We keep losing orders because our customers' machine shops can't find people for the dull jobs: loading machines, emptying trays, picking parts from benches. I want a wheeled humanoid service robot, with two arms and proper hands, that drives up and does those jobs at stations built for people. About 50 a year. It must hold 10 kg at each wrist flange and reach at least 550 mm from shoulder to flange. Stations differ a lot, so its working height has to shift by at least 400 mm. Keep it under 1.8 m tall with a base inside 700 x 900 mm, or it won't turn in the aisles. Mass is 135 kg, for customers' lifts and mezzanines.

It works on flat hall floors with the odd splash of coolant, and on dry ramps up to 4 degrees. Between stations it should carry its load at 1.3 m/s or better. It shares the aisle with people, so person detection and stopping have to satisfy ISO 3691-4. Our chargers are 48 V; give me 4.5 hours at 300 W average. Customers own grippers with the ISO 9409-1-31.5-4-M5 pattern, and those must bolt straight on when the hands are off. No loose cables outside, they'd snag.

On money: aim for 60,000 euro a robot in parts and labour, and no more than 40,000 euro in tooling for the whole thing. We have the usual machine builder's shop, with machining, sheet metal, welding, paint and an assembly hall, and suppliers for castings, forgings, mouldings, extrusions, printed parts, springs and circuit boards. Buy whatever is sensible to buy. Tell me plainly where you can't hit a number.

**Design reasoning**

**What 10 kg in each hand does to the robot**

The flange load sets nearly everything. With both arms level, 2 x 98 N act 0.655 m ahead of the shoulders: 128 N m. The arms, about 21 kg centred some 0.3 m out, add 62. Waist and hip therefore see about 190 N m before the robot moves, and the same moment tries to tip the base. The second hard case is a deep crouch with the load held out. The third is stopping while loaded.

**Changing height: a leg that folds**

A telescopic column is the obvious choice. One stage with 400 mm of stroke and 120 mm of overlap is 520 mm long when closed. Standing on the base at 220 mm, it leaves the waist at 740 mm, and it cannot move the load back over the wheels.

A leg with ankle, knee and hip does both. The shin is 330 mm and the thigh 350 mm. With the ankle at 80 degrees and the knee at 150, the shoulders drop by 680 - (330 cos 80 + 350 cos 70) = 503 mm, and the waist comes down to about 585 mm. The hip then stands above the ankle again, so the crouch stays balanced. The shin folds back into a well in the deck.

**Staying upright on a 600 mm base**

Four driven mecanum wheels would let it move sideways, but they need four gearmotors and drivers. Two driven wheels turn it on the spot for half of that, so the cost aim decides. Four twin castors stand far out in the corners. Going forward, the front pair touches the floor 284 mm ahead of the middle.

Upright, with arms level and loaded, the centre of mass lies an estimated 151 mm inside those contacts. That gives 178 kg x 9.81 x 0.151 = 264 N m. The sprung drive wheels push up with 2 x 227 N at 0.234 m, which takes 106 away and leaves 158. With loads out, braking would lift the rear at 1.3 m/s2; it brakes at 0.5.

For this reason the floor plate is 8 mm steel. Aluminium of the same thickness saves about 14 kg, but it costs some 39 of those 158 N m.

Each drive wheel sits on a swing arm. The spring's 132 N acts at 242 mm from the pivot and the wheel at 180, so 177 N reaches the wheel; its own weight adds about 50. On a 4 degree ramp the loaded robot needs 178 x 9.81 x sin 4 = 122 N, or 6 N m a wheel, against 22 rated.

**Twenty joints from one pattern**

Every joint stacks a crossed roller bearing, strain wave gear, frameless motor, brake and drive board round a hollow shaft, through which the cables run. A closed gear unit would bring a housing of its own into each link. Here the link is bored as the gear's housing in 14 places, and only six separate gear rings remain. Five sizes cover the body:

- Knee, size 40: with the thigh level and arms out, about 420 N m is needed. The motor gives 4.3 N m x 160, less losses: 530 held, 840 peak. The ankle uses the same joint.
- Hip, size 32: 190 needed with the torso upright, 280 held.
- Waist and shoulders, size 25: one arm level asks 64 + 31 = 95 N m; 105 is held. The waist gets a wider output bearing, good for 290 N m of tilt against the 190.
- Upper-arm turn and elbow, size 20: 98 N x 0.315 m is 31 N m, and the forearm adds about 6; 44 is held.
- Forearm, wrist and neck, size 17: 98 N x 0.13 m is 13 N m at the wrist; 21 is held.

Ankle, knee and hip have a second bearing in the far plate, so the column is held on both sides.

**Links, frame and skin at 50 a year**

Forgings and castings would need dies or patterns for some fifteen different links. At this volume the links are milled from 6061, with 7075 for the hip, the shoulder and the three arm yokes. Most are eyes or yokes with a flat stem and a round foot, cut in three set-ups. Joint housings, shafts and tubes are turned, then drilled or milled. The shin is two 15 mm cheeks joined by a 76 mm tube. The chest is two 6 mm plates with the gear blocks screwed between them.

The base frame is laser-cut, bent and welded S235. Its skirt and band are rolled 2 mm aluminium.

The tooling limit settles the covers. There are some 27 different shells, and 40,000 euro would leave about 1,500 for each injection mould. So they are printed in PA12 and painted, mostly with 2.5 mm walls and M3 screws in recessed bosses. The deck is too large for that, and is vacuum-formed in ABS over a single tool.

**Bought units**

The hands are bought, with five fingers and six actuators. Each goes on through an adapter that fits the ISO pattern, so customers' grippers take its place directly. Gears, motors, bearings, brakes, cameras, computers, castors and wheel gearmotors are also bought.

The battery holds 48 V x 40 Ah = 1,920 Wh, which is 6.4 hours at 300 W. A pack of 30 Ah, once worn to 80 %, would last only 3.8.

**People in the aisle**

Two safety scanners look out of a slot round the base from opposite corners. A safety controller reads both wheels' encoders and switches the scanners' fields with speed and direction. Stop buttons sit on the chest, on the back and on the rear of the base; without the first, none would face a person ahead. Its contacts are in series with those of the one on the back. After a stop the joints get 0.3 s and the wheels 1.5 s to slow down, then power and brake lines drop.

**Cables inside**

Two cables rise through the leg. A 6 mm one serves ankle, knee and hip. An 8 mm harness passes them by and branches on a fused board in the chest, from which 4.5 mm cables run down the arms. Under the ankle, a printed guard on the pedestal closes in the 21 mm where both would lie open. Coolant that falls into the leg's well leaves by a pipe through the floor.

**Building and servicing it**

Each motor is closed as a cartridge, with its wave generator and circular spline, before it meets the flexspline. The frame is welded and fitted with castors, wheels and electrics. The leg follows, then the torso on its rear plate, then the arms, built outward from the shoulder. The arms' covers go on as each arm is built; the base's skirts, the battery and the deck come last. The battery slides out at the rear. Drive boards come out at the rear of a joint: at ankle and knee through the hollow stub that carries the second bearing, once the harness is drawn out, but at the hip and the arms' turning joints only once the cap or yoke there is off.

**Check against the brief**

- Payload, 10 kg a flange: met at the 550 mm asked, ahead of the base with the torso upright: 54 + 31 = 85 of 105 N m at the shoulder. Full reach takes 95 by estimate, so the arm must be weighed first. With the waist turned sideways, both loads at full reach move the centre of mass 190 / (178 x 9.81) = 0.11 m toward castors that stand 0.195 m out. That leaves less than the 100 mm that the controller keeps at the sides, so the arms must be drawn in. In the palm, 90 mm further out, the wrist limits it to 8.5 kg.
- Reach: met, 655 mm against 550.
- Height shift: met, 503 mm against 400.
- Size: met, about 1.6 m tall against 1.8; base 608 x 789 mm over lights and stop button, against 700 x 900.
- Mass: missed. The estimate is 158 kg against 135, largely steel kept low as ballast. Taking it out costs stability, so tell us: can your customers' lifts and mezzanines bear 158 kg, and 178 loaded?
- Speed: met between stations on the flat, 1.5 m/s against 1.3, with the elbows in. With loads held out, or in reverse, it creeps at 0.3 m/s.
- Ramp: torque met; grip to be tested. Stopping at 1 m/s2 down 4 degrees takes 178 x (1 + 9.81 sin 4) = 300 N from wheels that are pressed down with about 557 N while braking. That asks a friction of 0.54, so ramps must be dry. Dry polyurethane may give little more, so the robot must take ramps slower and brake more gently there, yet stand still within the 1.5 s after which the wheels' own brakes grab; the grip test sets how slow, perhaps under 1.3 m/s.
- Running time: met, 6.4 hours with a new pack. To last 4.5 hours when worn to 80 %, a pack must start with 1,350 / (0.8 x 48) = 35.2 Ah. This one starts with 40, so 4.5 hours take 88 % of its charge when worn. Against 30 Ah, that costs some 5 kg.
- ISO 3691-4: missed as drawn. The scanners see 278 to 298 mm up, over the standard's lying test body of 200 mm, so they must sit lower. In creep their field ends 0.25 m ahead, but flanges at full reach stand 655 + 90 - 380 = 365 mm out; field or reach must change. Tests follow.
- Splashes: not shown. The drive wheels run in open cut-outs beside their drivers and need guards. Stopping at 1 m/s2 on the flat takes 178 N from wheels pressed down with about 515, a friction of 0.35; a wet test must set speed and fields.
- Gripper pattern: met, four M5 on 31.5 mm.
- 48 V: the pack is full at 54.8 V. Tell us your chargers' end voltage and plug, as their fit isn't shown.
- No loose cables outside: missed in one place. A short length lies open at the neck, though tied close to the joints. A cover must close it in; its shape has to be worked out against the head's lower edge, which swings past the cable as the head nods.
- Cost: not costed; the 60,000 and 40,000 euro both await quotes and shop hours. Two drives instead of four, printed covers and one forming tool serve it.

Weak spots remain. The joints can reach poses that would tip the robot, so the controller must forbid them. In a deep bow with both loads out, the hip exceeds its holding torque and a turned waist can exceed even its peak, so the controller must forbid such poses too. A fall could crush someone, so a safety controller must enforce both limits. The chosen one reads only the wheels; a larger one must take safe angle signals from the joints, and allow for any load from 0 to 10 kg at each flange, as motor currents are no safe measure of it. The head's front screws lie under a bonded visor, which must come off before the front half can be removed; it must be made detachable.

The model that follows has neither the larger safety controller, with its angle signals, nor the cover at the neck, lower scanners, wheel guards or a detachable visor. These, the field or reach in creep, the joint limits and the ramp speed hold up its release, and so do the open tests, the costing and your answers on mass and chargers.

design.py (build123d, millimetres) builds the pieces and their assembly, and ends with product, the parts list, where each made piece names the folder of its shop programs. Its other words: bodies: what moves as one, the first standing still; joins: how the copies of a body hold; joints: a tree, each at 0 in the pose drawn; stops: copies that meet at the end of a range; loops: pins that close a linkage; couples: gears, screws, belts and cables; rolls: how it runs on the floor; springs: their two ends; cables: drawn only; order: each copy with the way it comes from, and how far; show: about six seconds of the product at work; along: threaded on before the wire is fixed; carries: the load of its use; yearly: how many are made in a year; spec: the ratings, loads, sizes and flows of such a product; drives: what moves each axis; tools: tool points with their payload. Part 1 of 5:

FILE: design.py
"""Wheeled industrial humanoid: a driven base, a folding leg, a torso, two seven-axis arms with hands, and a sensor head."""

import math
from bisect import bisect
from collections import defaultdict
from dataclasses import dataclass, replace
from functools import cache
from itertools import accumulate

from build123d import *


# ---------------------------------------------------------------- shop sizes
CLEAR = {2.5: 2.9, 3: 3.4, 4: 4.5, 5: 5.5, 6: 6.6, 8: 9, 10: 11}  # clearance holes
PITCH = {2.5: 0.45, 3: 0.5, 4: 0.7, 5: 0.8, 6: 1, 8: 1.25, 10: 1.5, 12: 1.75}
HEAD = {2.5: 4.5, 3: 5.5, 4: 7, 5: 8.5, 6: 10, 8: 13, 10: 16}  # ISO 4762 heads, as high as the thread is wide
KEY = {2.5: 2, 3: 2.5, 4: 3, 5: 4, 6: 5, 8: 6, 10: 8}
BUTTON = {3: (5.7, 1.65), 4: (7.6, 2.2), 5: (9.5, 2.75)}  # ISO 7380 heads
SINK = {2.5: 5, 3: 6.5, 4: 8, 5: 10, 6: 11, 8: 15, 10: 18}  # counterbores
LEAD = 0.5  # lead-in chamfers
PLAY = 0.04  # of pilots and bonded seats, taken off the shaft
GEAR_PLAY, SLIP = 0.01, 0.02  # of the pilots that centre a gear; of hubs on a rotor shaft, and of bearings in their bores
TIGHT = 0.01  # a bearing on its shaft: k5
DOWEL_PRESS, DOWEL_SLIP = {5: 4.97, 8: 7.97}, {5: 5.02, 8: 8.04}  # reamed
DIAMOND_PINS = {"5x10": (5, 10, 4, 4.97, 1.2), "8x20": (8, 20, 10, 7.97, 2.5)}  # diameter, length, the relieved head's length and diameter, width of its two lands
WASHER = {6: (6.4, 12, 1.6), 8: (8.4, 16, 1.6)}  # ISO 7089, 300 HV
ARM_CABLE, LEG_CABLE_D, HARNESS_D = 4.5, 6, 8  # over their sheaths; they bend round three diameters
# Screws are class 12.9, with medium thread locker. On hardened washers they are tightened to the table; straight on aluminium, to 300 MPa under the head (7075: 380).
# Threads in aluminium engage 1.5 to 2 diameters.
FLIP = Rot(180, 0, 0)
ACROSS = Location(Plane((0, 0, 0), x_dir=(0, 0, 1), z_dir=(1, 0, 0)))  # x and z change places
UP, DOWN = (Align.CENTER, Align.CENTER, Align.MIN), (Align.CENTER, Align.CENTER, Align.MAX)


def sin(a):
    return math.sin(math.radians(a))


def cos(a):
    return math.cos(math.radians(a))


def polar(r, a):
    return r * cos(a), r * sin(a)


def circle_of(d, angles, z=0):
    return [(*polar(d / 2, a), z) for a in angles]


def spread(n, start=0):
    return [start + 360 * k / n for k in range(n)]


def half_section(points):
    """A turned outline of (radius, z) corners; a third number chamfers that corner."""
    out = []
    for before, corner, after in zip(points[-1:] + points[:-1], points, points[1:] + points[:1]):
        for other in (before, after) if len(corner) > 2 else ():
            part = corner[2] / math.dist(corner[:2], other[:2])
            out.append((corner[0] + (other[0] - corner[0]) * part, corner[1] + (other[1] - corner[1]) * part))
        if len(corner) == 2:
            out.append(corner)
    return out


def turned(points):
    """The sketch of a half section, to be revolved about Z."""
    with BuildSketch(Plane.XZ) as sketch:
        with BuildLine():
            Polyline(*half_section(points), close=True)
        make_face()
    return sketch.sketch


def ring_section(inner, outer, low, high, edge=0):
    return [(r / 2, z, edge) if edge else (r / 2, z) for r, z in ((inner, low), (outer, low), (outer, high), (inner, high))]


def thread_depth(m):
    """Full depth of a blind tapped hole: two diameters of screw, and room for tip and tap."""
    return math.ceil(2 * m + 4 * PITCH[m])


def female(m, start, end):
    return {"male": False, "d": m, "pitch": PITCH[m], "from": list(start), "to": list(end)}


# ---------------------------------------------------------------- standard parts
@cache
def make_cap_screw(m, length):
    with BuildPart() as screw:
        revolve(turned([(0, -length), (m / 2, -length, 0.12 * m), (m / 2, 0), (HEAD[m] / 2, 0), (HEAD[m] / 2, m), (0, m)]), Axis.Z)
        with BuildSketch(Plane.XY.offset(m)):
            RegularPolygon(KEY[m] / 2, 6, major_radius=False)
        extrude(amount=-0.55 * m, mode=Mode.SUBTRACT)
    return screw.part


@cache
def make_button_screw(m, length):
    d, high = BUTTON[m]
    with BuildPart() as screw:
        revolve(turned([(0, -length), (m / 2, -length, 0.12 * m), (m / 2, 0), (d / 2, 0), (d / 2, 0.2 * high), (0.4 * d, 0.68 * high), (0.26 * d, high), (0, high)]), Axis.Z)
        with BuildSketch(Plane.XY.offset(high)):
            RegularPolygon(0.32 * m, 6, major_radius=False)
        extrude(amount=-0.65 * high, mode=Mode.SUBTRACT)
    return screw.part


def make_tapping_screw(d, length):
    with BuildPart() as screw:
        revolve(turned([(0, -length), (0.1 * d, -length), (d / 2, 0.8 * d - length), (d / 2, 0), (0.95 * d, 0), (0.95 * d, 0.48 * d), (0.62 * d, 0.83 * d), (0, 0.83 * d)]), Axis.Z)
        with Locations((0, 0, 0.83 * d), Pos(0, 0, 0.83 * d) * Rot(0, 0, 90)):
            Box(d, 0.25 * d, d, mode=Mode.SUBTRACT)
    return screw.part


def make_dowel(d, length):
    with BuildPart() as pin:
        revolve(turned([(0, 0), (d / 2, 0, 0.1 * d), (d / 2, length, 0.1 * d), (0, length)]), Axis.Z)
    return pin.part


def make_diamond_pin(d, length, head, head_d, land):
    """Its head bears only along y, and leaves room along x."""
    reach, shank = math.sqrt(head_d**2 - land**2) / 2, length - head
    with BuildPart() as pin:
        revolve(turned([(0, 0), (d / 2, 0, 0.1 * d), (d / 2, shank), (head_d / 2, shank), (head_d / 2, length, 0.1 * d), (0, length)]), Axis.Z)
        with BuildSketch(Plane.XY.offset(length)):
            Polygon((land / 2, -reach), (d, -reach), (d, reach), (land / 2, reach), (0.36 * d, 0), align=None)
            mirror(about=Plane.YZ)
        extrude(amount=head, dir=(0, 0, -1), mode=Mode.SUBTRACT)
    return pin.part


def make_thin_nut():
    with BuildPart() as nut:  # ISO 4035 M8
        with BuildSketch():
            RegularPolygon(6.5, 6, major_radius=False)
        extrude(amount=4)
        revolve(turned(ring_section(8, 15, 0, 4, 0.8)[1:3] + [(4, 4), (4, 0)]), Axis.Z, mode=Mode.INTERSECT)
    return nut.part


def make_bearing_inner(bore, outside, width):
    land, mid = bore / 2 + 0.16 * (outside - bore), (bore + outside) / 4
    with BuildPart() as ring:
        revolve(turned([(bore / 2, 0, 0.3), (land, 0), (land, 0.3 * width), (mid - 0.2, width / 2), (land, 0.7 * width), (land, width), (bore / 2, width, 0.3)]), Axis.Z)
    return ring.part


def make_bearing_outer(bore, outside, width):
    land, mid, lip = bore / 2 + 0.16 * (outside - bore) + 0.05, (bore + outside) / 4, outside / 2 - 0.14 * (outside - bore)
    with BuildPart() as ring:  # with its balls and both seals
        revolve(turned([(lip, 0), (outside / 2, 0, 0.3), (outside / 2, width, 0.3), (lip, width), (lip, width - 0.3), (land, width - 0.3), (land, 0.7 * width),
                        (mid - 0.15, width / 2), (land, 0.3 * width), (land, 0.3), (lip, 0.3)]), Axis.Z)
    return ring.part


# ---------------------------------------------------------------- the rotary joint, in five sizes
# Its axis is z. The output face lies at z = 0 and looks up; gear, motor, brake and board hang below.
NOSE = 2.5  # the output stands this far out of its bearing
SPIGOT = 1.5  # depth of every pilot
AIR_GAP = 0.6
BOARD_T, BOARD_GAP = 1.6, 4  # the drive board, and its spacers
DISC_T, DISC_GAP = 1.5, 1.4  # code discs, and their distance from the board: 0.5 over the readers
KIT_HOLES, BRAKE_HOLES = (90, 210, 330), (30, 270)  # the board's screws; the brake has its own, and stays on while a board is changed
DISC_HUB, PULLER = 3.5, (1.2, 1.5)  # height of the output disc's hub; width and depth of its groove for a puller
DISC_STEP = 0.5  # the shoulders on shaft and tube, which set the discs' distance
WAVE_H = 1.4  # working height of the spring on the rotor's front bearing
LEAD_HOLE, LEAD_ANGLE = 5.5, 112  # way of the motor's leads, through wall, brake and the board's rim
PHASE_ANGLES, BRAKE_PLUG, LIGHT_PLUG = (46, 19, -8), 113, 137  # on the board, whose terminals and plugs all look outward
NOTCH_ANGLE, NOTCH_W, NOTCH_H = 270, 12, 14  # in the housing's skirt, for the harness
GROOVE_W = 8  # along the small housings and their bearing plates, to that notch: the cable lies flush in it, while a cover swings over it
PORT_D = 18  # ahead of a stub, a hole takes the notch's place
SHIM = 0.15  # diamond-coated foil on top of the flexspline: its screws then hold three times the load's torque
GREASE_GAP = (0.15, 8)  # between cable tube and rotor shaft: width and length
LEG_STUB = (114.3, 127, 6.35)  # ankle and knee end in a hollow stub, which runs in this bearing; the board comes out through it, and the harness passes its rim
FLAT = 0.6  # on the rotor shaft, to drive wave generator and brake
OUT_HOLES = 8  # threads in every output
LEG_SCREWS, LEG_DOWELS, DOWEL_IN = spread(OUT_HOLES, 22.5), (90, 270), 10  # in the links on the leg's outputs, where two dowels back the screws' grip
YOKE_HOLES = (45, 67.5, 112.5, 135, 225, 247.5, 292.5, 315)  # in the rear of the small housings; the first and the last lie close beside the yoke's blade
COVER_HOLES = (0, 180)  # M3 across the housing, for covers


@dataclass(frozen=True)
class Motor:
    d: float
    stack: float
    length: float  # over the windings
    gap_d: float
    bore: float
    rim: float
    torque: float
    grams: tuple  # stack, windings, rotor


@dataclass(frozen=True)
class Kit:
    """What joints of neighbouring sizes share behind the motor."""
    name: str
    tube_d: float
    tube_bore: float
    bearing: tuple  # bore, outside, width
    brake_d: float
    brake_h: float
    board_d: float
    pcd: float
    m: float
    screw: float
    disc_d: float
    room: float  # over the board
    lead: float  # diameter of the motor's three leads
    brake_screw: float
    keeper: float  # length of those screws
    wave: tuple  # the bearing's spring: bore, thickness, free height, newtons
    code: tuple  # the discs' pole pairs and pole width, and the readers' radius
    terminal: tuple  # on the board: diameter and height

    @property
    def hub(self):
        return self.bearing[0] - 1

    @property
    def disc_bores(self):
        """Of the motor's code disc, and of the output's."""
        return self.hub - 2 * DISC_STEP, self.tube_d - 2 * DISC_STEP


@dataclass(frozen=True)
class Joint:
    size: int
    ratio: int
    d: float  # outside
    pcd: float  # the long screws: circle, thread, number, length
    m: float
    n: int
    screw: float
    pilot: float  # bore of the gear ring
    out_d: float  # output: diameter, screw circle, thread
    out_pcd: float
    out_m: float
    bearing_h: float  # the stack: outer ring, gear ring, circular spline, bearing plate
    ring_h: float
    spline_h: float
    plate_h: float
    teeth_d: float
    boss: tuple  # of the flexspline: diameter, thickness, screw circle, thread, number, screw length
    flange_h: float  # of the cable tube
    motor: Motor
    kit: Kit
    rating: tuple  # held, peak, degrees a second
    grams: tuple  # outer ring, inner ring, circular spline, flexspline, wave generator
    width: float = 0  # from the output to the far cheek, if the housing ends in a stub
    wide: tuple = ()  # an output bearing that stands out and has screws of its own: outside, screw circle, inner ring
    yoked: tuple = ()  # screw circle and thread in the rear, if a yoke holds it there
    short: bool = False  # the housing ends at its rear wall, and a cover shields brake and board

    race = property(lambda j: j.wide or (j.d, j.pcd, j.out_d))
    race_name = property(lambda j: f"{j.size} wide" if j.wide else j.size)
    housing_name = property(lambda j: f"Motor housing {j.size}{' short' * j.short}")
    race_holes = property(lambda j: spread(j.n) if j.wide else j.holes)
    race_screw = property(lambda j: 4 * j.m if j.wide else j.screw)
    race_seat = property(lambda j: j.ring_top + 2 * j.m if j.wide else j.head_seat)
    keeper_seat = property(lambda j: j.front - 2 * j.kit.m + j.kit.keeper)
    holes = property(lambda j: spread(j.n, 0 if j.n == 6 else 22.5))
    keepers = property(lambda j: spread(2, j.holes[0] + 180 / j.n))  # two short screws make a closed cartridge of motor and circular spline
    rear_screws = property(lambda j: (*j.yoked, YOKE_HOLES) if j.yoked else (j.pcd, j.m, j.holes))
    relief = property(lambda j: 0.75 * j.out_m * (j.kit is LARGE))  # the leg's output threads start this deep, so that their screws have length to stretch
    dowels = property(lambda j: circle_of(j.out_pcd, [a - LEG_SCREWS[0] for a in LEG_DOWELS if j.kit is LARGE]))
    ring_top = property(lambda j: -NOSE - j.bearing_h)
    ring_low = property(lambda j: j.ring_top - j.ring_h)
    spline_low = property(lambda j: j.ring_low - j.spline_h)
    front = property(lambda j: j.spline_low - j.plate_h)  # of the motor housing
    overhang = property(lambda j: (j.motor.length - j.motor.stack) / 2)
    front_bearing = property(lambda j: j.spline_low - SPIGOT - 1 - WAVE_H - j.kit.bearing[2])
    stack_top = property(lambda j: j.front - SPIGOT - 1 - j.overhang)
    stack_low = property(lambda j: j.stack_top - j.motor.stack)
    wall_top = property(lambda j: j.stack_low - j.overhang - 1)
    rear_bearing = property(lambda j: j.wall_top - j.kit.bearing[2])
    wall_low = property(lambda j: j.rear_bearing - 1)
    brake_low = property(lambda j: j.wall_low - j.kit.brake_h)
    board_top = property(lambda j: j.brake_low - BOARD_GAP)
    board_low = property(lambda j: j.board_top - BOARD_T)
    tube_low = property(lambda j: j.board_low - DISC_GAP - DISC_HUB)
    rear = property(lambda j: 1 - j.width if j.width else math.floor(j.board_low - j.kit.room))
    skirt = property(lambda j: LEG_STUB[0] / 2 - 3.3 if j.width else j.motor.d / 2)  # inside radius, round brake and board
    port = property(lambda j: j.rear + PORT_D / 2 + 1.5)
    head_seat = property(lambda j: j.front - 2 * j.m + j.screw)  # of the long screws
    flange_top = property(lambda j: j.ring_top - j.boss[1])
    lead_r = property(lambda j: min(max(j.kit.pcd / 2, j.motor.gap_d / 2 + 3), j.skirt - 3.5))


SMALL = Kit("small", 12, 9.5, (17, 26, 5), 48, 8, 49, 42, 2.5, 20, 30, 7, 1.1, 10, 10, (21.4, 0.3, 3.2, 40), (32, 1.28, 11.24), (5, 4.5))
MEDIUM = Kit("medium", 20, 17, (25, 37, 7), 67, 9, 68, 60, 3, 20, 45, 7, 1.5, 10, 16, (31, 0.4, 3.4, 60), (32, 2, 18.4), (6.5, 5.5))
LARGE = Kit("large", 30, 25, (40, 52, 7), 82, 12, 83, 75, 3, 25, 56, 8, 1.9, 16, 16, (45.5, 0.5, 3.8, 80), (64, 1.28, 24.3), (7, 6))
J17 = Joint(17, 120, 63, 56, 3, 6, 30, 50, 44, 34, 4, 10, 10, 6, 3, 43.2, (27, 2.5, 19, 3, 6, 10), 2.5, Motor(50, 8, 16, 35, 26, 1.6, 0.25, (40, 43, 22)), SMALL, (21, 37, 180), (95, 115, 65, 18, 40), yoked=(56, 3))
J20 = Joint(20, 160, 72, 64, 3, 8, 45, 56, 52, 42, 4, 13, 21, 7.5, 3, 50.8, (32, 4, 24, 3, 8, 12), 3, Motor(50, 14, 22, 35, 26, 1.6, 0.42, (69, 43, 38)), SMALL, (44, 92, 140), (160, 215, 115, 47, 84), yoked=(61, 4))
J25 = Joint(25, 120, 88, 79, 4, 8, 55, 70, 64, 50, 5, 15, 22, 10, 4, 63.5, (40, 5, 30, 4, 8, 16), 3, Motor(70, 18, 28, 51, 40, 2, 1.25, (161, 110, 95)), MEDIUM, (105, 167, 120), (285, 350, 210, 84, 126))
J32 = Joint(32, 160, 114, 102, 5, 8, 65, 90, 84, 68, 6, 17, 26, 14, 5, 81.3, (52, 6, 40, 5, 8, 20), 4, Motor(85, 23, 34, 63, 51, 2.2, 2.4, (291, 170, 165)), LARGE, (280, 480, 60), (540, 660, 480, 185, 267))
J40 = Joint(40, 160, 138, 126, 6, 8, 75, 115, 104, 84, 8, 18, 31, 17, 4, 101.6, (64, 5, 50, 6, 8, 20), 4, Motor(115, 25, 35, 87, 72, 2.8, 4.3, (549, 350, 325)), LARGE, (530, 840, 48), (800, 1130, 800, 300, 560), 142.5)
# What a joint holds is its motor's rated torque through the gear, at 65 to 77 per cent; its peak is the gear's limit for starting and stopping.
# The waist's bearing holds the whole upper body against tilting: 290 N m allowed, where both arms level with their loads ask 190.
WAIST_JOINT = replace(J25, screw=35, wide=(100, 92, 76), grams=(380, 440, *J25.grams[2:]))
WRIST_JOINT = replace(J17, short=True)
JOINTS = (J17, WRIST_JOINT, J20, J25, WAIST_JOINT, J32, J40)


def roller_path(j):
    """Radius, height and half diagonal of the crossed rollers."""
    high, roller = (0.48, 3.2) if j.wide else (0.38, min(0.2 * j.bearing_h, 2.4))
    return j.race[2] / 2 + 0.25, j.ring_top + high * j.bearing_h, roller


def make_output_bearing_outer(j):
    (r, z, roller), outside, bore, spigot = roller_path(j), j.race[0] / 2, j.out_d / 2 + 0.5, (j.pilot - GEAR_PLAY) / 2
    ledge = [(r + 0.25, j.ring_top + 2), (bore, j.ring_top + 2)] if j.wide else []
    with BuildPart() as ring:
        revolve(turned([(bore, j.ring_top - SPIGOT), (spigot, j.ring_top - SPIGOT, 0.3), (spigot, j.ring_top), (outside, j.ring_top, 0.3), (outside, -NOSE, LEAD),
                        (r + 2, -NOSE), (r + 2, -NOSE - 2.5), (r + 0.25, -NOSE - 2.5), (r + 0.25, z + roller + 0.25), (r - roller, z), (r + 0.25, z - roller - 0.25), *ledge]), Axis.Z)
        with Locations(*circle_of(j.race[1], j.race_holes, -NOSE)):
            CounterBoreHole(CLEAR[j.m] / 2, HEAD[j.m] / 2 + 0.15, -NOSE - j.race_seat)
    return ring.part


def make_output_bearing_inner(j):
    (r, z, roller), nose, land = roller_path(j), (j.out_d - PLAY) / 2, (j.race[2] - PLAY) / 2
    boss_d, _, boss_pcd, boss_m, boss_n, _ = j.boss
    groove = [(land, z - roller + 0.22), (r - roller - 0.05, z), (land, z + roller - 0.22)]
    if j.wide:
        groove = [(nose, j.ring_top + 2.5), (land, j.ring_top + 2.5), *groove, (land, -NOSE - 0.5), (nose, -NOSE - 0.5)]
    with BuildPart() as ring:
        revolve(turned([(j.kit.tube_d / 2, j.ring_top + SHIM, LEAD), (boss_d / 2, j.ring_top + SHIM), (boss_d / 2, j.ring_top + 0.7), (nose, j.ring_top + 0.7), *groove,
                        (nose, 0, LEAD), (j.kit.tube_d / 2, 0, LEAD)]), Axis.Z)
        with Locations(*circle_of(j.out_pcd, spread(OUT_HOLES))):
            Hole(j.out_m / 2, 2 * j.out_m + j.relief / 4)
            if j.relief:
                Hole(CLEAR[j.out_m] / 2, j.relief)
        if j.dowels:
            with Locations(*j.dowels):
                Hole(DOWEL_PRESS[8] / 2, DOWEL_IN + 0.5)
        with Locations(*circle_of(boss_pcd, spread(boss_n, 22.5), j.ring_top)):
            Cylinder(boss_m / 2, 2.5 * boss_m, align=UP, mode=Mode.SUBTRACT)
    return ring.part


def output_threads(j):
    _, _, boss_pcd, boss_m, boss_n, _ = j.boss
    return [female(j.out_m, p, (*p[:2], -2 * j.out_m - j.relief / 4)) for p in circle_of(j.out_pcd, spread(OUT_HOLES), -j.relief)] + [female(boss_m, p, (*p[:2], j.ring_top + 2.5 * boss_m)) for p in circle_of(boss_pcd, spread(boss_n, 22.5), j.ring_top + SHIM)]


def make_output_seal(j):
    r, lip = roller_path(j)[0] + 2, j.race[2] / 2 - 0.3
    with BuildPart() as seal:
        revolve(turned([(r, -NOSE), (r - 1.4, -NOSE), (lip, -NOSE - 1.5), (lip, -NOSE - 2), (r - 1, -NOSE - 1), (r - 0.7, -NOSE - 2.5), (r, -NOSE - 2.5)]), Axis.Z)
    return seal.part


def make_circular_spline(j):
    front, back, teeth = (j.pilot - GEAR_PLAY) / 2, (j.motor.d - GEAR_PLAY) / 2, 0.501 * j.teeth_d  # the fine teeth are drawn as smooth faces
    back = max(back, front)
    with BuildPart() as ring:
        revolve(turned([(teeth, j.spline_low), (teeth + 1, j.spline_low - SPIGOT + 0.2), (back, j.spline_low - SPIGOT + 0.2, 0.3), (back, j.spline_low), (j.d / 2, j.spline_low, 0.3), (j.d / 2, j.ring_low, 0.3),
                        (front, j.ring_low), (front, j.ring_low + SPIGOT, 0.3), (teeth + 1, j.ring_low + SPIGOT), (teeth, j.ring_low)]), Axis.Z)
        with Locations(*circle_of(j.pcd, j.holes, j.ring_low)):
            Hole(CLEAR[j.m] / 2, j.spline_h)
        with Locations(*circle_of(j.pcd, j.keepers, j.ring_low)):
            CounterBoreHole(CLEAR[j.kit.m] / 2, HEAD[j.kit.m] / 2 + 0.15, j.ring_low - j.keeper_seat, j.spline_h)
    return ring.part


def make_flexspline(j):
    boss_d, boss_h, boss_pcd, boss_m, boss_n, _ = j.boss
    r, t = 0.4975 * j.teeth_d, 0.012 * j.teeth_d
    with BuildPart() as cup:
        revolve(turned([(j.kit.tube_d / 2, j.ring_top), (r - t / 2, j.ring_top, 3 * t), (r - t / 2, j.ring_low + t), (r, j.ring_low), (r, j.spline_low), (r - 1.5 * t, j.spline_low),
                        (r - 1.5 * t, j.ring_top - t, 2.4 * t), (boss_d / 2, j.ring_top - t), (boss_d / 2, j.flange_top), (j.kit.tube_d / 2, j.flange_top, 0.3)]), Axis.Z)
        with Locations(*circle_of(boss_pcd, spread(boss_n, 22.5), j.ring_top)):
            Hole(CLEAR[boss_m] / 2, boss_h)
    return cup.part


def make_friction_shim(j):
    boss_d, _, boss_pcd, boss_m, boss_n, _ = j.boss
    with BuildPart() as shim:
        revolve(turned(ring_section(j.kit.tube_d + 0.2, boss_d, j.ring_top, j.ring_top + SHIM)), Axis.Z)
        with Locations(*circle_of(boss_pcd, spread(boss_n, 22.5), j.ring_top)):
            Hole(CLEAR[boss_m] / 2)
    return shim.part


def hub_bore(kit):
    """The D-shaped hole of what the rotor shaft drives."""
    with BuildSketch() as bore:
        Circle(kit.hub / 2)
        with Locations((kit.hub / 2 - FLAT + PLAY / 2, 0)):
            Rectangle(2, kit.hub, align=(Align.MIN, Align.CENTER), mode=Mode.SUBTRACT)
    return bore.sketch


def make_wave_generator(j):
    r, race, top, low = 0.4775 * j.teeth_d, 0.41 * j.teeth_d, j.ring_low - 0.3, j.spline_low  # its ellipse, a few tenths, is left round
    with BuildPart() as plug:
        revolve(turned([(0, low), (race - 1.2, low), (race - 1.2, low + 1.5), (race + 1.2, low + 1.5), (race + 1.2, low), (r, low, 0.3), (r, top, 0.3), (race + 1.2, top), (race + 1.2, top - 1.5),
                        (race - 1.2, top - 1.5), (race - 1.2, top), (race - 3, top), (race - 4, top - 1.5), (j.kit.hub / 2 + 2.5, top - 1.5), (j.kit.hub / 2 + 2.5, top), (0, top)]), Axis.Z)
        extrude(hub_bore(j.kit), j.spline_low, mode=Mode.SUBTRACT)
        revolve(turned([(0, low), (j.kit.hub / 2 + 0.3, low), (j.kit.hub / 2, low + 0.3), (0, low + 0.3)]), Axis.Z, mode=Mode.SUBTRACT)
    return plug.part


def stator_slots(j, gap):
    """Its eighteen slots, or with gap the copper in them."""
    deep = (j.motor.d - j.motor.gap_d) / 2 - j.motor.rim - 3
    with BuildSketch(Plane.XY.offset(j.stack_low), mode=Mode.PRIVATE) as slots:
        with PolarLocations(j.motor.gap_d / 2 + 2.1 + deep / 2, 18):
            Rectangle(deep - 2 * gap, 0.09 * j.motor.gap_d - 2 * gap)
    return slots.sketch


def make_stator(j):
    with BuildPart() as stack:
        revolve(turned(ring_section(j.motor.gap_d, j.motor.d - PLAY, j.stack_low, j.stack_top, 0.3)), Axis.Z)
        extrude(stator_slots(j, 0), j.motor.stack, mode=Mode.SUBTRACT)
    return stack.part


def make_winding(j):
    with BuildPart() as coils:
        extrude(stator_slots(j, 0.1), j.motor.stack)
        for low in (j.stack_top, j.stack_low - j.overhang):  # potted coil ends
            revolve(turned(ring_section(j.motor.gap_d + 2.6, j.motor.d - 2 * j.motor.rim, low, low + j.overhang, 0.8)), Axis.Z)
    return coils.part


def make_rotor(j):
    with BuildPart() as rotor:
        revolve(turned(ring_section(j.motor.bore, j.motor.gap_d - 2 * AIR_GAP, j.stack_low, j.stack_top, 0.3)), Axis.Z)
        with Locations((0, 0, j.stack_low)):
            with PolarLocations(j.motor.gap_d / 2 - AIR_GAP, 20):  # gaps between the magnets
                Box(2, 0.8, j.motor.stack, align=UP, mode=Mode.SUBTRACT)
    return rotor.part


def brake_disc_r(kit):
    return kit.pcd / 2 - 4


def make_brake_body(kit):
    """Friction plate, armature and magnet, hanging from z = 0."""
    bore, pocket, r = kit.hub / 2 + 2.6, brake_disc_r(kit) + 0.5, kit.brake_d / 2
    with BuildPart() as body:
        revolve(turned([(bore, 0), (r, 0, 0.3), (r, -4.4), (r - 0.8, -4.4), (r - 0.8, -4.7), (r, -4.7), (r, -kit.brake_h, 0.3), (bore, -kit.brake_h), (bore, -3.05), (pocket, -3.05), (pocket, -1.15), (bore, -1.15)]), Axis.Z)
        with Locations(*circle_of(kit.pcd, KIT_HOLES)):
            Hole(CLEAR[kit.m] / 2)
        with Locations(*[Pos(*p) * FLIP for p in circle_of(kit.pcd, BRAKE_HOLES, -kit.brake_h)]):
            CounterBoreHole(CLEAR[kit.m] / 2, HEAD[kit.m] / 2 + 0.15, kit.m + 0.5)
        with Locations(Rot(0, 0, LEAD_ANGLE) * Pos(kit.pcd / 2 - LEAD_HOLE / 2, 0, 0)):
            Box(10, LEAD_HOLE + 1, kit.brake_h, align=(Align.MIN, Align.CENTER, Align.MAX), mode=Mode.SUBTRACT)
    return body.part


def make_brake_disc(kit):
    """Its hub reaches up to the rear bearing's inner ring, and shuts it in."""
    hub = kit.hub / 2 + 2
    with BuildPart() as disc:
        revolve(turned([(0, 1), (hub, 1, 0.3), (hub, -1.2), (brake_disc_r(kit), -1.2), (brake_disc_r(kit), -3), (hub, -3), (hub, 1 - kit.brake_h), (0, 1 - kit.brake_h)]), Axis.Z)
        extrude(hub_bore(kit), kit.brake_h, both=True, mode=Mode.SUBTRACT)
        revolve(turned([(0, 1), (kit.hub / 2 + 0.3, 1), (kit.hub / 2, 0.7), (0, 0.7)]), Axis.Z, mode=Mode.SUBTRACT)
    return disc.part


def make_wave_spring(kit):
    with BuildPart() as spring:  # its three waves are drawn as the ring that they fill at their working height
        revolve(turned(ring_section(kit.wave[0], kit.bearing[1] - 0.4, 0, WAVE_H)), Axis.Z)
    return spring.part


def make_code_disc(kit, output):
    """A ring with two magnet tracks on its face at z = 0, and a hub. The output's disc shuts the board in, and is drawn off by a groove in its hub."""
    r, (wide, deep) = kit.disc_bores[output] / 2, PULLER
    neck = r + 1.5
    hub = [(neck, DISC_T + wide), (neck + deep, DISC_T + wide), (neck + deep, DISC_HUB), (r, DISC_HUB)] if output else [(neck, 2 * DISC_T), (r, 2 * DISC_T, 0.2)]
    with BuildPart() as disc:
        revolve(turned([(r, 0, 0.2), (kit.disc_d / 2, 0), (kit.disc_d / 2, DISC_T), (neck, DISC_T), *hub]), Axis.Z)
    return disc.part


def make_board_spacer():
    with BuildPart() as spacer:
        revolve(turned(ring_section(3.2, 5, 0, BOARD_GAP)), Axis.Z)
    return spacer.part


def board_notch(kit):
    """Middle and diameter of the bite in the rim."""
    return polar(kit.board_d / 2 - 1.5, 180 - LEAD_ANGLE), LEAD_HOLE + 1


def terminal_r(kit):
    return kit.board_d / 2 - kit.terminal[0] / 2 - 1.5


def make_drive_board(kit):
    with BuildPart() as board:
        Cylinder(kit.board_d / 2, BOARD_T, align=UP)
        Hole(kit.tube_d / 2 + 1)
        with Locations(board_notch(kit)[0]):
            Hole(board_notch(kit)[1] / 2)
        with Locations(*circle_of(kit.pcd, KIT_HOLES)):
            Hole(kit.m / 2 + 0.1)
    return board.part


def gear_ring_section(j):
    return ring_section(j.pilot, j.d, j.ring_low, j.ring_top, LEAD)


def make_gear_ring(j):
    with BuildPart() as ring:
        revolve(turned(gear_ring_section(j)), Axis.Z)
        with Locations(*circle_of(j.pcd, j.holes, j.ring_top)):
            Hole(CLEAR[j.m] / 2)
    return ring.part


def bearing_plate_section(j):
    """The front bearing floats in its bore, against the wave spring under the lip."""
    seat, lip, recess = (j.kit.bearing[1] + SLIP) / 2, j.kit.wave[0] / 2, max(j.pilot, j.motor.d) / 2
    web, boss, spigot = j.spline_low - SPIGOT, j.kit.bearing[1] / 2 + 2.5, (j.motor.d - GEAR_PLAY) / 2
    return [(lip, web), (recess, web), (recess, j.spline_low, 0.3), (j.d / 2, j.spline_low, 0.3), (j.d / 2, j.front, 0.3), (spigot, j.front), (spigot, j.front - SPIGOT, LEAD),
            (boss, j.front - SPIGOT), (boss, j.front_bearing, 0.3), (seat, j.front_bearing, 0.3), (seat, web - 1), (lip, web - 1)]


def cable_groove(j):
    return Rot(0, 0, NOTCH_ANGLE) * brick((j.d / 2 - ARM_CABLE, j.d), (-GROOVE_W / 2, GROOVE_W / 2), (j.rear, j.spline_low))


def make_bearing_plate(j):
    with BuildPart() as plate:
        revolve(turned(bearing_plate_section(j)), Axis.Z)
        with Locations(*circle_of(j.pcd, j.holes, j.spline_low)):
            Hole(CLEAR[j.m] / 2)
        with Locations(*circle_of(j.pcd, j.keepers, j.spline_low)):
            Hole(CLEAR[j.kit.m] / 2)
        if j.kit is SMALL:
            add(cable_groove(j), mode=Mode.SUBTRACT)
    return plate.part


def motor_housing_section(j):
    seat, lip, bore = (j.kit.bearing[1] + SLIP) / 2, j.kit.bearing[1] / 2 - 1.2, j.motor.d / 2
    ledge = bore - j.motor.rim + 1  # the stack rests on it
    stub, end = (LEG_STUB[0] + TIGHT) / 2, j.rear - 1 - LEG_STUB[2]
    tail = [(stub + 1.5, j.rear), (stub + 1.5, j.rear - 1), (stub, j.rear - 1), (stub, end, LEAD), (j.skirt, end, LEAD)] if j.width else [(bore, j.rear, LEAD)]
    skirt = [(j.d / 2, j.wall_low, 2)] if j.short else [(j.d / 2, j.rear, LEAD), *tail, (j.skirt, j.wall_low)]
    return [(bore, j.front, LEAD), (j.d / 2, j.front, LEAD), *skirt, (lip, j.wall_low), (lip, j.rear_bearing),
            (seat, j.rear_bearing), (seat, j.wall_top, 0.3), (ledge, j.wall_top), (ledge, j.stack_low), (bore, j.stack_low)]


def cover_level(j):
    return j.wall_top - 3


def make_motor_housing(j):
    with BuildPart() as housing:
        revolve(turned(motor_housing_section(j)), Axis.Z)
        with Locations(*circle_of(j.pcd, j.holes, j.front)):
            Hole(j.m / 2, thread_depth(j.m))
        with Locations(*circle_of(j.pcd, j.keepers, j.front)):
            Hole(j.kit.m / 2, thread_depth(j.kit.m))
        with Locations(*circle_of(j.kit.pcd, KIT_HOLES + BRAKE_HOLES, j.wall_low)):
            Cylinder(j.kit.m / 2, j.wall_top - j.wall_low, align=UP, mode=Mode.SUBTRACT)
        with Locations((*polar(j.lead_r, LEAD_ANGLE), j.wall_low)):
            Cylinder(LEAD_HOLE / 2, j.wall_top - j.wall_low, align=UP, mode=Mode.SUBTRACT)
        if j.width:
            with Locations(Rot(0, 0, NOTCH_ANGLE) * Pos(j.d / 2, 0, j.port) * Rot(0, 90, 0)):
                Hole(PORT_D / 2, j.d / 2 - j.skirt + 2)
        elif not j.short:
            pcd, m, angles = j.rear_screws
            with Locations(*circle_of(pcd, angles, j.rear)):
                Cylinder(m / 2, thread_depth(m), align=UP, mode=Mode.SUBTRACT)
            with Locations(Rot(0, 0, NOTCH_ANGLE) * Pos(j.d / 2, 0, j.rear)):
                Box(j.d - j.motor.d + 4, NOTCH_W, NOTCH_H, align=UP, mode=Mode.SUBTRACT)
        if j.kit is SMALL:
            add(cable_groove(j), mode=Mode.SUBTRACT)
        if j.kit is SMALL and not j.short:
            with Locations(*[Rot(0, 0, a) * Pos(j.d / 2, 0, cover_level(j)) * Rot(0, 90, 0) for a in COVER_HOLES]):
                Hole(1.5, thread_depth(3))
    return housing.part


def rotor_shaft_section(j, stock=0):
    """stock: what turning leaves on the bearing seats, which are ground."""
    bore, hub, seat, drum = j.kit.tube_d / 2 + 0.5, (j.kit.hub - SLIP) / 2, (j.kit.bearing[0] + TIGHT) / 2 + stock, (j.motor.bore - PLAY) / 2
    shoulder, nose, tail = j.kit.bearing[0] / 2 + 1.3, j.ring_low - 0.3, j.board_top + DISC_GAP
    return [(bore, nose, 0.3), (hub, nose, 0.3), (hub, j.spline_low), (seat, j.spline_low, 0.3), (seat, j.front_bearing), (shoulder, j.front_bearing), (shoulder, j.stack_top), (drum, j.stack_top, LEAD),
            (drum, j.stack_low), (drum + 1.5, j.stack_low), (drum + 1.5, j.stack_low - 2), (shoulder, j.stack_low - 2), (shoulder, j.wall_top), (seat, j.wall_top), (seat, j.rear_bearing, 0.3),
            (hub, j.rear_bearing), (hub, tail + 2 * DISC_T), (hub - DISC_STEP, tail + 2 * DISC_T), (hub - DISC_STEP, tail, 0.3), (bore, tail, 0.3)]


def make_rotor_shaft(j):
    with BuildPart() as shaft:
        revolve(turned(rotor_shaft_section(j)), Axis.Z)
        for z, end in ((j.spline_low, Align.MIN), (j.rear_bearing, Align.MAX)):
            with Locations((j.kit.hub / 2 - FLAT, 0, z)):
                Box(2, j.kit.hub, 30, align=(Align.MIN, Align.CENTER, end), mode=Mode.SUBTRACT)
    return shaft.part


def cable_tube_section(j):
    r, pilot, bore, low = (j.kit.tube_d - SLIP) / 2, (j.kit.tube_d - GEAR_PLAY) / 2, j.kit.tube_bore / 2, j.flange_top - j.flange_h
    collar, end = j.kit.tube_d / 2 + 0.5 - GREASE_GAP[0], j.ring_low - GREASE_GAP[1]  # a gap seal, which keeps the grease from the code discs
    return [(bore, j.ring_top + 4, 0.3), (pilot, j.ring_top + 4, 0.3), (pilot, j.flange_top), (j.boss[0] / 2, j.flange_top, 0.3), (j.boss[0] / 2, low, 0.3), (collar, low), (collar, end), (r, end - 1),
            (r, j.tube_low + DISC_HUB), (r - DISC_STEP, j.tube_low + DISC_HUB), (r - DISC_STEP, j.tube_low, 0.2), (bore, j.tube_low, 0.3)]


def make_cable_tube(j):
    """Its flange clamps the flexspline; its tail brings the output's angle back to the board."""
    _, _, boss_pcd, boss_m, boss_n, _ = j.boss
    with BuildPart() as tube:
        revolve(turned(cable_tube_section(j)), Axis.Z)
        with Locations(*circle_of(boss_pcd, spread(boss_n, 22.5), j.flange_top)):
            Hole(CLEAR[boss_m] / 2)
    return tube.part


CAP_T, STUB = 11.5, (40, 52, 7)  # the hip ends in a cap, whose stub runs in the far plate of the thigh
CAP_HOLES, CAP_ROOM = spread(4, 22.5), 7  # its hollow, and the notch in its rim, give the body's harness room to bend


def rear_cap_section(j):
    spigot, stub, back = j.motor.d / 2 - PLAY / 2, (STUB[0] + TIGHT) / 2, j.rear - CAP_T
    return [(spigot - 3, j.rear + SPIGOT), (spigot, j.rear + SPIGOT, LEAD), (spigot, j.rear), (j.d / 2, j.rear, LEAD), (j.d / 2, back, LEAD), (stub + 1.5, back), (stub + 1.5, back - 1), (stub, back - 1),
            (stub, back - 1 - STUB[2], LEAD), (15, back - 1 - STUB[2], LEAD), (15, j.rear - CAP_ROOM), (spigot - 3, j.rear - CAP_ROOM)]


def make_rear_cap(j):
    with BuildPart() as cap:
        revolve(turned(rear_cap_section(j)), Axis.Z)
        with Locations(*[Pos(*p) * Rot(180, 0, 0) for p in circle_of(j.pcd, CAP_HOLES, j.rear - CAP_T)]):
            CounterBoreHole(CLEAR[j.m] / 2, SINK[j.m] / 2 - 0.4, j.m + 0.5, CAP_T)
        with Locations(Rot(0, 0, NOTCH_ANGLE) * Pos(j.d / 2, 0, j.rear - CAP_ROOM)):
            Box(j.d - j.motor.d + 12, NOTCH_W, CAP_T, align=UP, mode=Mode.SUBTRACT)
    return cap.part


TRIM = {17: (73, 12), 20: (85, 16)}  # the grey rings on the arms: outside and length


def trim_ring_section(j):
    d, long = TRIM[j.size]
    return [(j.d / 2 + 0.05, -2 - long, 0.3), (d / 2, -2 - long, 1), (d / 2, -2, 1), (j.d / 2 + 0.05, -2, 0.3)]


def make_trim_ring(j):
    with BuildPart() as ring:
        revolve(turned(trim_ring_section(j)), Axis.Z)
    return ring.part


# ---------------------------------------------------------------- the skeleton
COLUMN_Y = -90  # the column stands this far ahead of the base's middle
ANKLE_Z, KNEE_Z, HIP_Z, SHOULDER_Z, NECK_Z = 320, 650, 1000, 1355, 1405
SHIN = KNEE_Z - ANKLE_Z
LEG_X, HIP_X, SHOULDER_X = (J40.width + SPIGOT) / 2, 75, 152  # output faces of ankle and knee, hip, and shoulder pitch
UPPER_TURN, FORE_TURN, HAND_TURN = 160, 135, 121  # from shoulder, elbow and wrist to the output that follows
POSE = {"pitch": 27, "roll": 47, "turn": 0, "elbow": 18, "forearm": 23, "wrist": 32, "hand": 6}
SHEET = 2  # of the aluminium covers
ROOT, EYE_ROOT, YOKE_ROOT = 8.5, 6.5, 3.5  # radii in the inside corners of milled outlines
EYE_TOE, YOKE_TOE = 6.6, 5.2  # how far such a corner runs out on the foot
COVE = 2  # radius between the flat of a stem and its foot, on the links that are bent hardest there


# ---------------------------------------------------------------- milled links; the covers hide their shapes
def rounded_outline(points, circles, radius=ROOT):
    """A polygon joined to circles, with its inside corners filleted."""
    with BuildSketch(mode=Mode.PRIVATE) as outline:
        Polygon(*points, align=None)
        for x, y, r in circles:
            with Locations((x, y)):
                Circle(r)
        face = outline.faces()[0]
        hollow = [v for v in outline.vertices() if sum(face.is_inside((v.X + dx, v.Y + dy, 0)) for dx, dy in (polar(0.5, a) for a in spread(24, 3))) > 12.5]
        if hollow:
            fillet(hollow, radius)
    return outline.sketch


def tangent(p, r, side):
    """Where a line from p touches a circle about the origin."""
    return polar(r, math.degrees(math.atan2(p[1], p[0]) + side * math.acos(r / math.hypot(*p))))


def foot_outline(r, half, far):
    """A disc, drawn out to take in a blade that reaches so far beside it."""
    with BuildSketch() as foot:
        Circle(r)
        if math.hypot(half, far) > r:
            Polygon((0, 0), tangent((far, -half), r, -1), (far, -half), (far, half), tangent((far, half), r, 1), align=None)
    return foot.sketch


def cove(outline, x, z, side):
    """The fillet under a stem, whose flat at z meets its foot at x. side: the way along x that the stem runs."""
    with BuildPart(mode=Mode.PRIVATE) as root:
        with BuildSketch(Plane.XZ):
            with Locations((x + side * COVE / 2, z - COVE / 2)):
                Rectangle(COVE, COVE)
            with Locations((x + side * COVE, z - COVE)):
                Circle(COVE, mode=Mode.SUBTRACT)
        extrude(amount=outline.bounding_box().size.Y, both=True)
        extrude(Pos(0, 0, z) * outline, COVE, dir=(0, 0, -1), mode=Mode.INTERSECT)
    return root.part


def pilot_recess(d, depth=SPIGOT):
    """The cut for a pilot, from z = 0 upward, with its lead-in."""
    return turned([(0, 0), (d / 2 + 0.3, 0), (d / 2, 0.3), (d / 2, depth), (0, depth)])


def gear_bore(j):
    """The cut that makes a link a gear ring."""
    r = j.pilot / 2
    return turned([(0, j.ring_low), (r + LEAD, j.ring_low), (r, j.ring_low + LEAD), (r, j.ring_top - LEAD), (r + LEAD, j.ring_top), (0, j.ring_top)])


def about_z(section):
    with BuildPart(mode=Mode.PRIVATE) as solid:
        revolve(section, Axis.Z)
    return solid.part


@dataclass(frozen=True)
class Eye:
    """A link from the output of a joint that turns along the limb to the gear ring of one that bends it, in the frame of the latter."""
    turn: Joint
    bend: Joint
    reach: float
    centre: float  # z of the limb's middle
    ring_r: float
    half: float  # of the stem's width
    foot_r: float
    foot_t: float
    holes: tuple
    screw: float
    ahead: float = 0
    coved: bool = False

    foot = property(lambda e: Pos(-e.reach, -e.ahead, e.centre) * ACROSS)  # the frame of the output that carries it
    root = property(lambda e: e.foot_t - e.reach)
    coved_above = property(lambda e: e.coved and 0 in e.holes)  # screws pull on both sides of the stem


BESIDE = (0, 45, 135, 180, 225, 315)
SHOULDER_EYE = Eye(J25, J25, 91, -28.5, 46, 22, 35, 7, BESIDE, 16, coved=True)
ELBOW_EYE = Eye(J20, J20, 180, -26, 36, 23, 32, 6, BESIDE, 12, ahead=-20)  # the elbow lies ahead of the upper arm, so that the forearm folds past it
WRIST_EYE = Eye(J17, J17, 50, -31, 31.5, 16, 30, 10, (90, 135, 180, 225, 270), 16, coved=True)
NECK_EYE = Eye(J17, J17, 60, -31, 31.5, 16, 30, 6, (90, 135, 180, 225, 270), 12, ahead=30)
HIP_EYE = Eye(J25, J32, 89, -HIP_X, 60, 32, 39, 16, tuple(spread(8, 22.5)), 25, coved=True)
WAIST_Z = HIP_Z + HIP_EYE.reach
ELBOW_COVER_HOLES = ((-140, 5), (-60, 28))
LINK_FRONT_HOLES, LINK_REAR_HOLES = ([(x, y) for y in (-14, 14)] for x in (-50, -68))  # M3 in the shoulder's stem, for its covers
CUFF_HOLE = 3  # M3 in the rim of the wrist eye's foot, from the output that carries it
SLEEVE_HOLES = (0, 315)  # M3 in the rims of the column's eyes


def ring_holes(j):
    """The long screws' holes, in a link whose cable notch looks to -x."""
    return circle_of(j.pcd, [a - 90 for a in j.holes], j.ring_top)


def eye_blank(e, outline):
    j, out = e.bend, e.turn
    with BuildPart(mode=Mode.PRIVATE) as eye:
        extrude(Pos(0, 0, j.ring_low) * outline, j.ring_h, dir=(0, 0, 1))
        extrude(e.foot * Pos(0, 0, -SPIGOT) * foot_outline(e.foot_r, e.half + EYE_TOE, j.ring_top - e.centre), e.foot_t + SPIGOT, dir=(1, 0, 0))
        if e.coved:
            add(below := cove(outline, e.root, j.ring_low, 1))
            if e.coved_above:
                mirror(below, Plane.XY.offset(j.ring_low + j.ring_h / 2))
        revolve(gear_bore(j), Axis.Z, mode=Mode.SUBTRACT)
        with Locations(*ring_holes(j)):
            Hole(CLEAR[j.m] / 2, j.ring_h)
        add(e.foot * Pos(0, 0, -SPIGOT) * about_z(pilot_recess(out.out_d)), mode=Mode.SUBTRACT)
        with Locations(*[e.foot * Pos(*p) for p in circle_of(out.out_pcd, e.holes)]):
            Cylinder(CLEAR[out.out_m] / 2, e.foot_t, align=UP, mode=Mode.SUBTRACT)
    return eye.part


def footed(points, toe):
    """A stem whose first and last corners stand on a foot, with a strip of that foot."""
    (x, low), (_, high) = points[0], points[-1]
    return [(x - 1, low - toe), (x, low - toe), *points, (x, high + toe), (x - 1, high + toe)]


def eye_outline(e, points):
    return rounded_outline(footed(points, EYE_TOE), [(0, 0, e.ring_r)], EYE_ROOT)


def straight_stem(e):
    return eye_outline(e, [(e.root, -e.half), (0, -e.half), (0, e.half), (e.root, e.half)])


def tapered_stem(r, x, half):
    return [(x, -half), tangent((x, -half), r, 1), (0, 0), tangent((x, half), r, -1), (x, half)]


def make_shoulder_eye():
    e = SHOULDER_EYE
    with BuildPart() as eye:
        add(eye_blank(e, straight_stem(e)))
        with Locations(e.foot):
            Cylinder(6.5, 36, align=UP, mode=Mode.SUBTRACT)  # cable way
        with BuildSketch(Plane.XY.offset(e.bend.ring_low)):  # where the cable leaves it, under the cover
            with Locations((-54, 0)):
                SlotOverall(22, 14)
        extrude(amount=17.5, mode=Mode.SUBTRACT)
        with Locations(*[(x, y, e.bend.ring_top) for x, y in LINK_FRONT_HOLES + LINK_REAR_HOLES]):
            Hole(1.5, e.bend.ring_h)
    return eye.part


def make_elbow_eye():
    e = ELBOW_EYE
    front, back = (e.root, -e.ahead - e.half), (e.root, e.half - e.ahead)
    stem = [front, (-30, 4), (0, 0), tangent(back, e.ring_r, -1), back]
    with BuildPart() as eye:
        add(eye_blank(e, eye_outline(e, stem)))
        with Locations(e.foot):
            Cylinder(6, 20, align=UP, mode=Mode.SUBTRACT)
        with BuildSketch(Plane.XY.offset(e.bend.ring_low)):
            with Locations((-122, -e.ahead)):
                SlotOverall(92, 16)
        extrude(amount=e.bend.ring_h, mode=Mode.SUBTRACT)
        with Locations(*[(x, y, e.bend.ring_top) for x, y in ELBOW_COVER_HOLES]):
            Hole(1.5, e.bend.ring_h)
    return eye.part


def cuff_screws():
    """In the rim of the wrist eye's foot, about the limb's middle."""
    return [turn * Pos(CUFF_HOLE - WRIST_EYE.reach, 0, WRIST_EYE.foot_r) for turn in (Rot(), FLIP)]


def make_wrist_eye():
    e = WRIST_EYE
    with BuildPart() as eye:
        add(eye_blank(e, straight_stem(e)))
        with Locations(e.foot):
            Cylinder(6, e.foot_t, align=UP, mode=Mode.SUBTRACT)
        with Locations(*[Pos(0, 0, e.centre) * f for f in cuff_screws()]):
            Hole(1.5, thread_depth(3))
    return eye.part


def make_neck_eye():
    e = NECK_EYE
    back, front = -e.ahead - e.half, e.half - e.ahead
    with BuildPart() as eye:
        add(eye_blank(e, eye_outline(e, [(e.root, back), (-42, back), tangent((-42, back), e.ring_r, 1), (0, front), (e.root, front)])))
        with Locations(e.foot):
            Cylinder(6, e.foot_t, align=UP, mode=Mode.SUBTRACT)
    return eye.part


def rim_holes(j, r):
    return [Rot(0, 0, a) * Pos(r, 0, j.ring_top - j.ring_h / 2) * Rot(0, 90, 0) for a in SLEEVE_HOLES]


def make_hip_eye():
    e = HIP_EYE
    with BuildPart() as eye:
        add(eye_blank(e, straight_stem(e)))
        with Locations(e.foot):
            Cylinder(11, e.foot_t, align=UP, mode=Mode.SUBTRACT)
        with Locations(*rim_holes(e.bend, e.ring_r), HOOD_SCREW):
            Hole(1.5, thread_depth(3))
    return eye.part


@dataclass(frozen=True)
class Yoke:
    """A link from the output of a joint that bends the limb to the rear of one that turns along it, in the frame of that output."""
    bend: Joint
    turn: Joint
    length: float  # to the next output
    centre: float
    hub_r: float
    half: float  # of the blade's width
    blade_t: float
    seat: float  # under the screws' heads
    screw: float
    holes: tuple
    foot_t: float
    foot_holes: tuple
    foot_screw: float
    cable_x: float  # where the cable passes between the bending joint and the foot
    boss: tuple  # a cover's screw in the foot's edge: from its back, and aside
    coved: bool = False

    next = property(lambda y: Pos(y.length, 0, y.centre) * ACROSS)
    back = property(lambda y: y.length + y.turn.rear)
    root = property(lambda y: y.back - y.foot_t)
    way_x = property(lambda y: y.cable_x + ARM_CABLE / 2 + 1 - WAY_W)  # the middle of the slot's deep end


SHOULDER_YOKE = Yoke(J25, J20, UPPER_TURN, SHOULDER_EYE.centre, 37, 24, 16, 7, 16, tuple(spread(8)[1:]), 14, YOKE_HOLES, 20, 49, (4, 0), coved=True)
ELBOW_YOKE = Yoke(J20, J17, FORE_TURN, ELBOW_EYE.centre, 31, 19, 12, 6, 12, (45, 90, 135, 225, 270, 315), 11, YOKE_HOLES, 16, 48, (3.5, 9), coved=True)
WRIST_YOKE = Yoke(J17, J17, HAND_TURN, WRIST_EYE.centre, 25, 14, 8, 4, 10, (45, 90, 135, 225, 270, 315), 7, tuple(spread(4, 45)), 12, 37.5, (3.5, 9), coved=True)

WINDOW_R, WAY_W = 21, 10  # in the foot, over the board; the cable's slot


def blade_outline(y, root):
    return Rot(0, 0, 180) * rounded_outline(footed(tapered_stem(y.hub_r, -root, y.half), YOKE_TOE), [(0, 0, y.hub_r)], YOKE_ROOT)


def blade(y, root):
    j = y.bend
    with BuildPart(mode=Mode.PRIVATE) as plate:
        extrude(Pos(0, 0, -SPIGOT) * blade_outline(y, root), y.blade_t + SPIGOT, dir=(0, 0, 1))
        add(Pos(0, 0, -SPIGOT) * about_z(pilot_recess(j.out_d)), mode=Mode.SUBTRACT)
        with Locations(*circle_of(j.out_pcd, y.holes, y.blade_t)):
            CounterBoreHole(CLEAR[j.out_m] / 2, SINK[j.out_m] / 2, y.blade_t - y.seat)
        with BuildSketch(Plane.XY.offset(-SPIGOT)):  # cable way
            with Locations(((root - 8) / 2, 0)):
                SlotOverall(root + 4, WAY_W)
        extrude(amount=y.blade_t + SPIGOT, mode=Mode.SUBTRACT)
    return plate.part


def yoke_cover_holes(y):
    x = y.back - y.boss[0]
    return [Pos(x, y.boss[1], y.blade_t), Pos(x, 0, y.centre - y.turn.d / 2) * FLIP]


def yoke(y):
    j = y.turn
    with BuildPart() as link:
        add(blade(y, y.root))
        extrude(y.next * Pos(0, 0, j.rear) * foot_outline(j.d / 2, y.half + YOKE_TOE, y.blade_t - y.centre), y.foot_t, dir=(-1, 0, 0))
        if y.coved:
            add(cove(blade_outline(y, y.root), y.root, -SPIGOT, -1))
        add(y.next * about_z(turned([(0, j.rear), (j.motor.d / 2 - PLAY / 2, j.rear), (j.motor.d / 2 - PLAY / 2, j.rear + SPIGOT, 0.3), (0, j.rear + SPIGOT)])))
        with Locations(y.next * Pos(0, 0, j.rear - y.foot_t)):
            Cylinder(WINDOW_R, y.foot_t + SPIGOT, align=UP, mode=Mode.SUBTRACT)
            with Locations(*circle_of(j.yoked[0], y.foot_holes)):
                Cylinder(CLEAR[j.yoked[1]] / 2, y.foot_t, align=UP, mode=Mode.SUBTRACT)
        with BuildSketch(Plane.XY.offset(y.blade_t)):  # the slot runs on down the foot, into the window
            with Locations((y.way_x, 0)):
                SlotOverall(2 * WAY_W, WAY_W)
        extrude(amount=y.centre - y.blade_t, mode=Mode.SUBTRACT)
        with Locations(*yoke_cover_holes(y)):
            Hole(1.5, thread_depth(3))
    return link.part


def make_shoulder_yoke():
    return yoke(SHOULDER_YOKE)


def make_elbow_yoke():
    return yoke(ELBOW_YOKE)


def make_wrist_yoke():
    return yoke(WRIST_YOKE)


SHELF_LOW, SHELF_T, SHELF_HALF, SHELF_X = 35, 8, 30, 35  # the shelf in the head, over the neck's pitch axis
HEAD_CAMERA_HOLES = [(SHELF_LOW, 19, NECK_EYE.centre + z) for z in (-10, 10)]


def shelf_holes(side):
    return [Pos(SHELF_LOW + SHELF_T / 2, side * SHELF_HALF, NECK_EYE.centre + z) * Rot(-90 * side, 0, 0) for z in (-SHELF_X, SHELF_X)]


def make_head_yoke():
    y = WRIST_YOKE
    with BuildPart() as link:
        add(blade(y, SHELF_LOW))
        with Locations((SHELF_LOW, 0, y.blade_t)):
            Box(SHELF_T, 2 * SHELF_HALF, 2 * (y.blade_t - y.centre), align=(Align.MIN, Align.CENTER, Align.MAX))
        with Locations(*[Pos(*p) * ACROSS for p in HEAD_CAMERA_HOLES]):
            Cylinder(CLEAR[3] / 2, SHELF_T, align=UP, mode=Mode.SUBTRACT)
        with Locations(*shelf_holes(1), *shelf_holes(-1)):
            Hole(1.5, thread_depth(3))
    return link.part


FLANGE_T, FLANGE_D, COLLAR_TURN = 9, 56, 22.5
FLANGE_HOLES, TOOL_HOLES, TOOL_PCD = spread(4)[1:], spread(4, 45), 31.5  # ISO 9409-1-31.5-4-M5, with its recess of 20 and its dowel of 5


def tool_flange_section():
    return [(J17.out_d / 2, -SPIGOT, 0.3), (FLANGE_D / 2, -SPIGOT, LEAD), (FLANGE_D / 2, FLANGE_T, LEAD), (10, FLANGE_T, LEAD), (10, FLANGE_T - 4), (6, FLANGE_T - 4, LEAD), (6, 0, LEAD), (J17.out_d / 2, 0)]


def make_tool_flange():
    with BuildPart() as flange:
        revolve(turned(tool_flange_section()), Axis.Z)
        with Locations(*circle_of(J17.out_pcd, FLANGE_HOLES, FLANGE_T)):
            CounterBoreHole(CLEAR[4] / 2, SINK[4] / 2, FLANGE_T - 4)
        with Locations(*circle_of(TOOL_PCD, TOOL_HOLES, FLANGE_T)):
            Hole(2.5, FLANGE_T)
        with Locations((TOOL_PCD / 2, 0, FLANGE_T)):
            Hole(DOWEL_SLIP[5] / 2, FLANGE_T)
        with Locations(*[Rot(0, 0, COLLAR_TURN + a) * Pos(FLANGE_D / 2, 0, FLANGE_T / 2) * Rot(0, 90, 0) for a in COVER_HOLES]):
            Hole(1.5, thread_depth(3))
        with Locations(Rot(0, 0, COLLAR_TURN - 90) * Pos(FLANGE_D / 2, 0, FLANGE_T / 2) * Rot(0, 90, 0)):
            Hole(1.7, FLANGE_D / 2)  # for the wrist camera's cable
    return flange.part


ADAPTER_D, ADAPTER_T = 46, 14


def hand_adapter_section():
    pilot = 10 - PLAY / 2
    return [(6, -3, LEAD), (pilot, -3, 0.3), (pilot, 0), (ADAPTER_D / 2, 0, LEAD), (ADAPTER_D / 2, ADAPTER_T, 1), (6, ADAPTER_T, LEAD)]


def cuff_holes(r):
    return [Rot(0, 0, a) * Pos(r, 0, ADAPTER_T / 2) * Rot(0, 90, 0) for a in FLANGE_HOLES]


def make_hand_adapter():
    with BuildPart() as adapter:
        revolve(turned(hand_adapter_section()), Axis.Z)
        with Locations(*circle_of(TOOL_PCD, TOOL_HOLES, ADAPTER_T)):
            CounterBoreHole(CLEAR[5] / 2, SINK[5] / 2, 5.5, ADAPTER_T)
        with Locations((TOOL_PCD / 2, 0, ADAPTER_T)):
            Hole(DOWEL_PRESS[5] / 2, ADAPTER_T)
        with Locations(*cuff_holes(ADAPTER_D / 2)):
            Hole(1.5, thread_depth(3))
    return adapter.part


# The column's frames have z across the robot, x up and y forward.
RING_R, EYE_WIDE = 72, 2 * (LEG_X + J40.ring_top)  # rim and foot of the ankle's and the knee's eye
KNEE_FOOT, KNEE_HALF = (82, 146), 32
KNEE_SCREWS, KNEE_DOWELS = [(x, y) for x in (94, 134) for y in (-19, 19)], [(110, -22), (118, 22)]  # the dowels carry the knee's torque into the thigh
PEDESTAL_FOOT, PEDESTAL_HALF = (76, 100), 55
PEDESTAL_BOLTS = [(x, y) for x in (-36, 0, 36) for y in (-42, 42)]
PEDESTAL_DOWELS = [(-36, 0), (18, 0)]
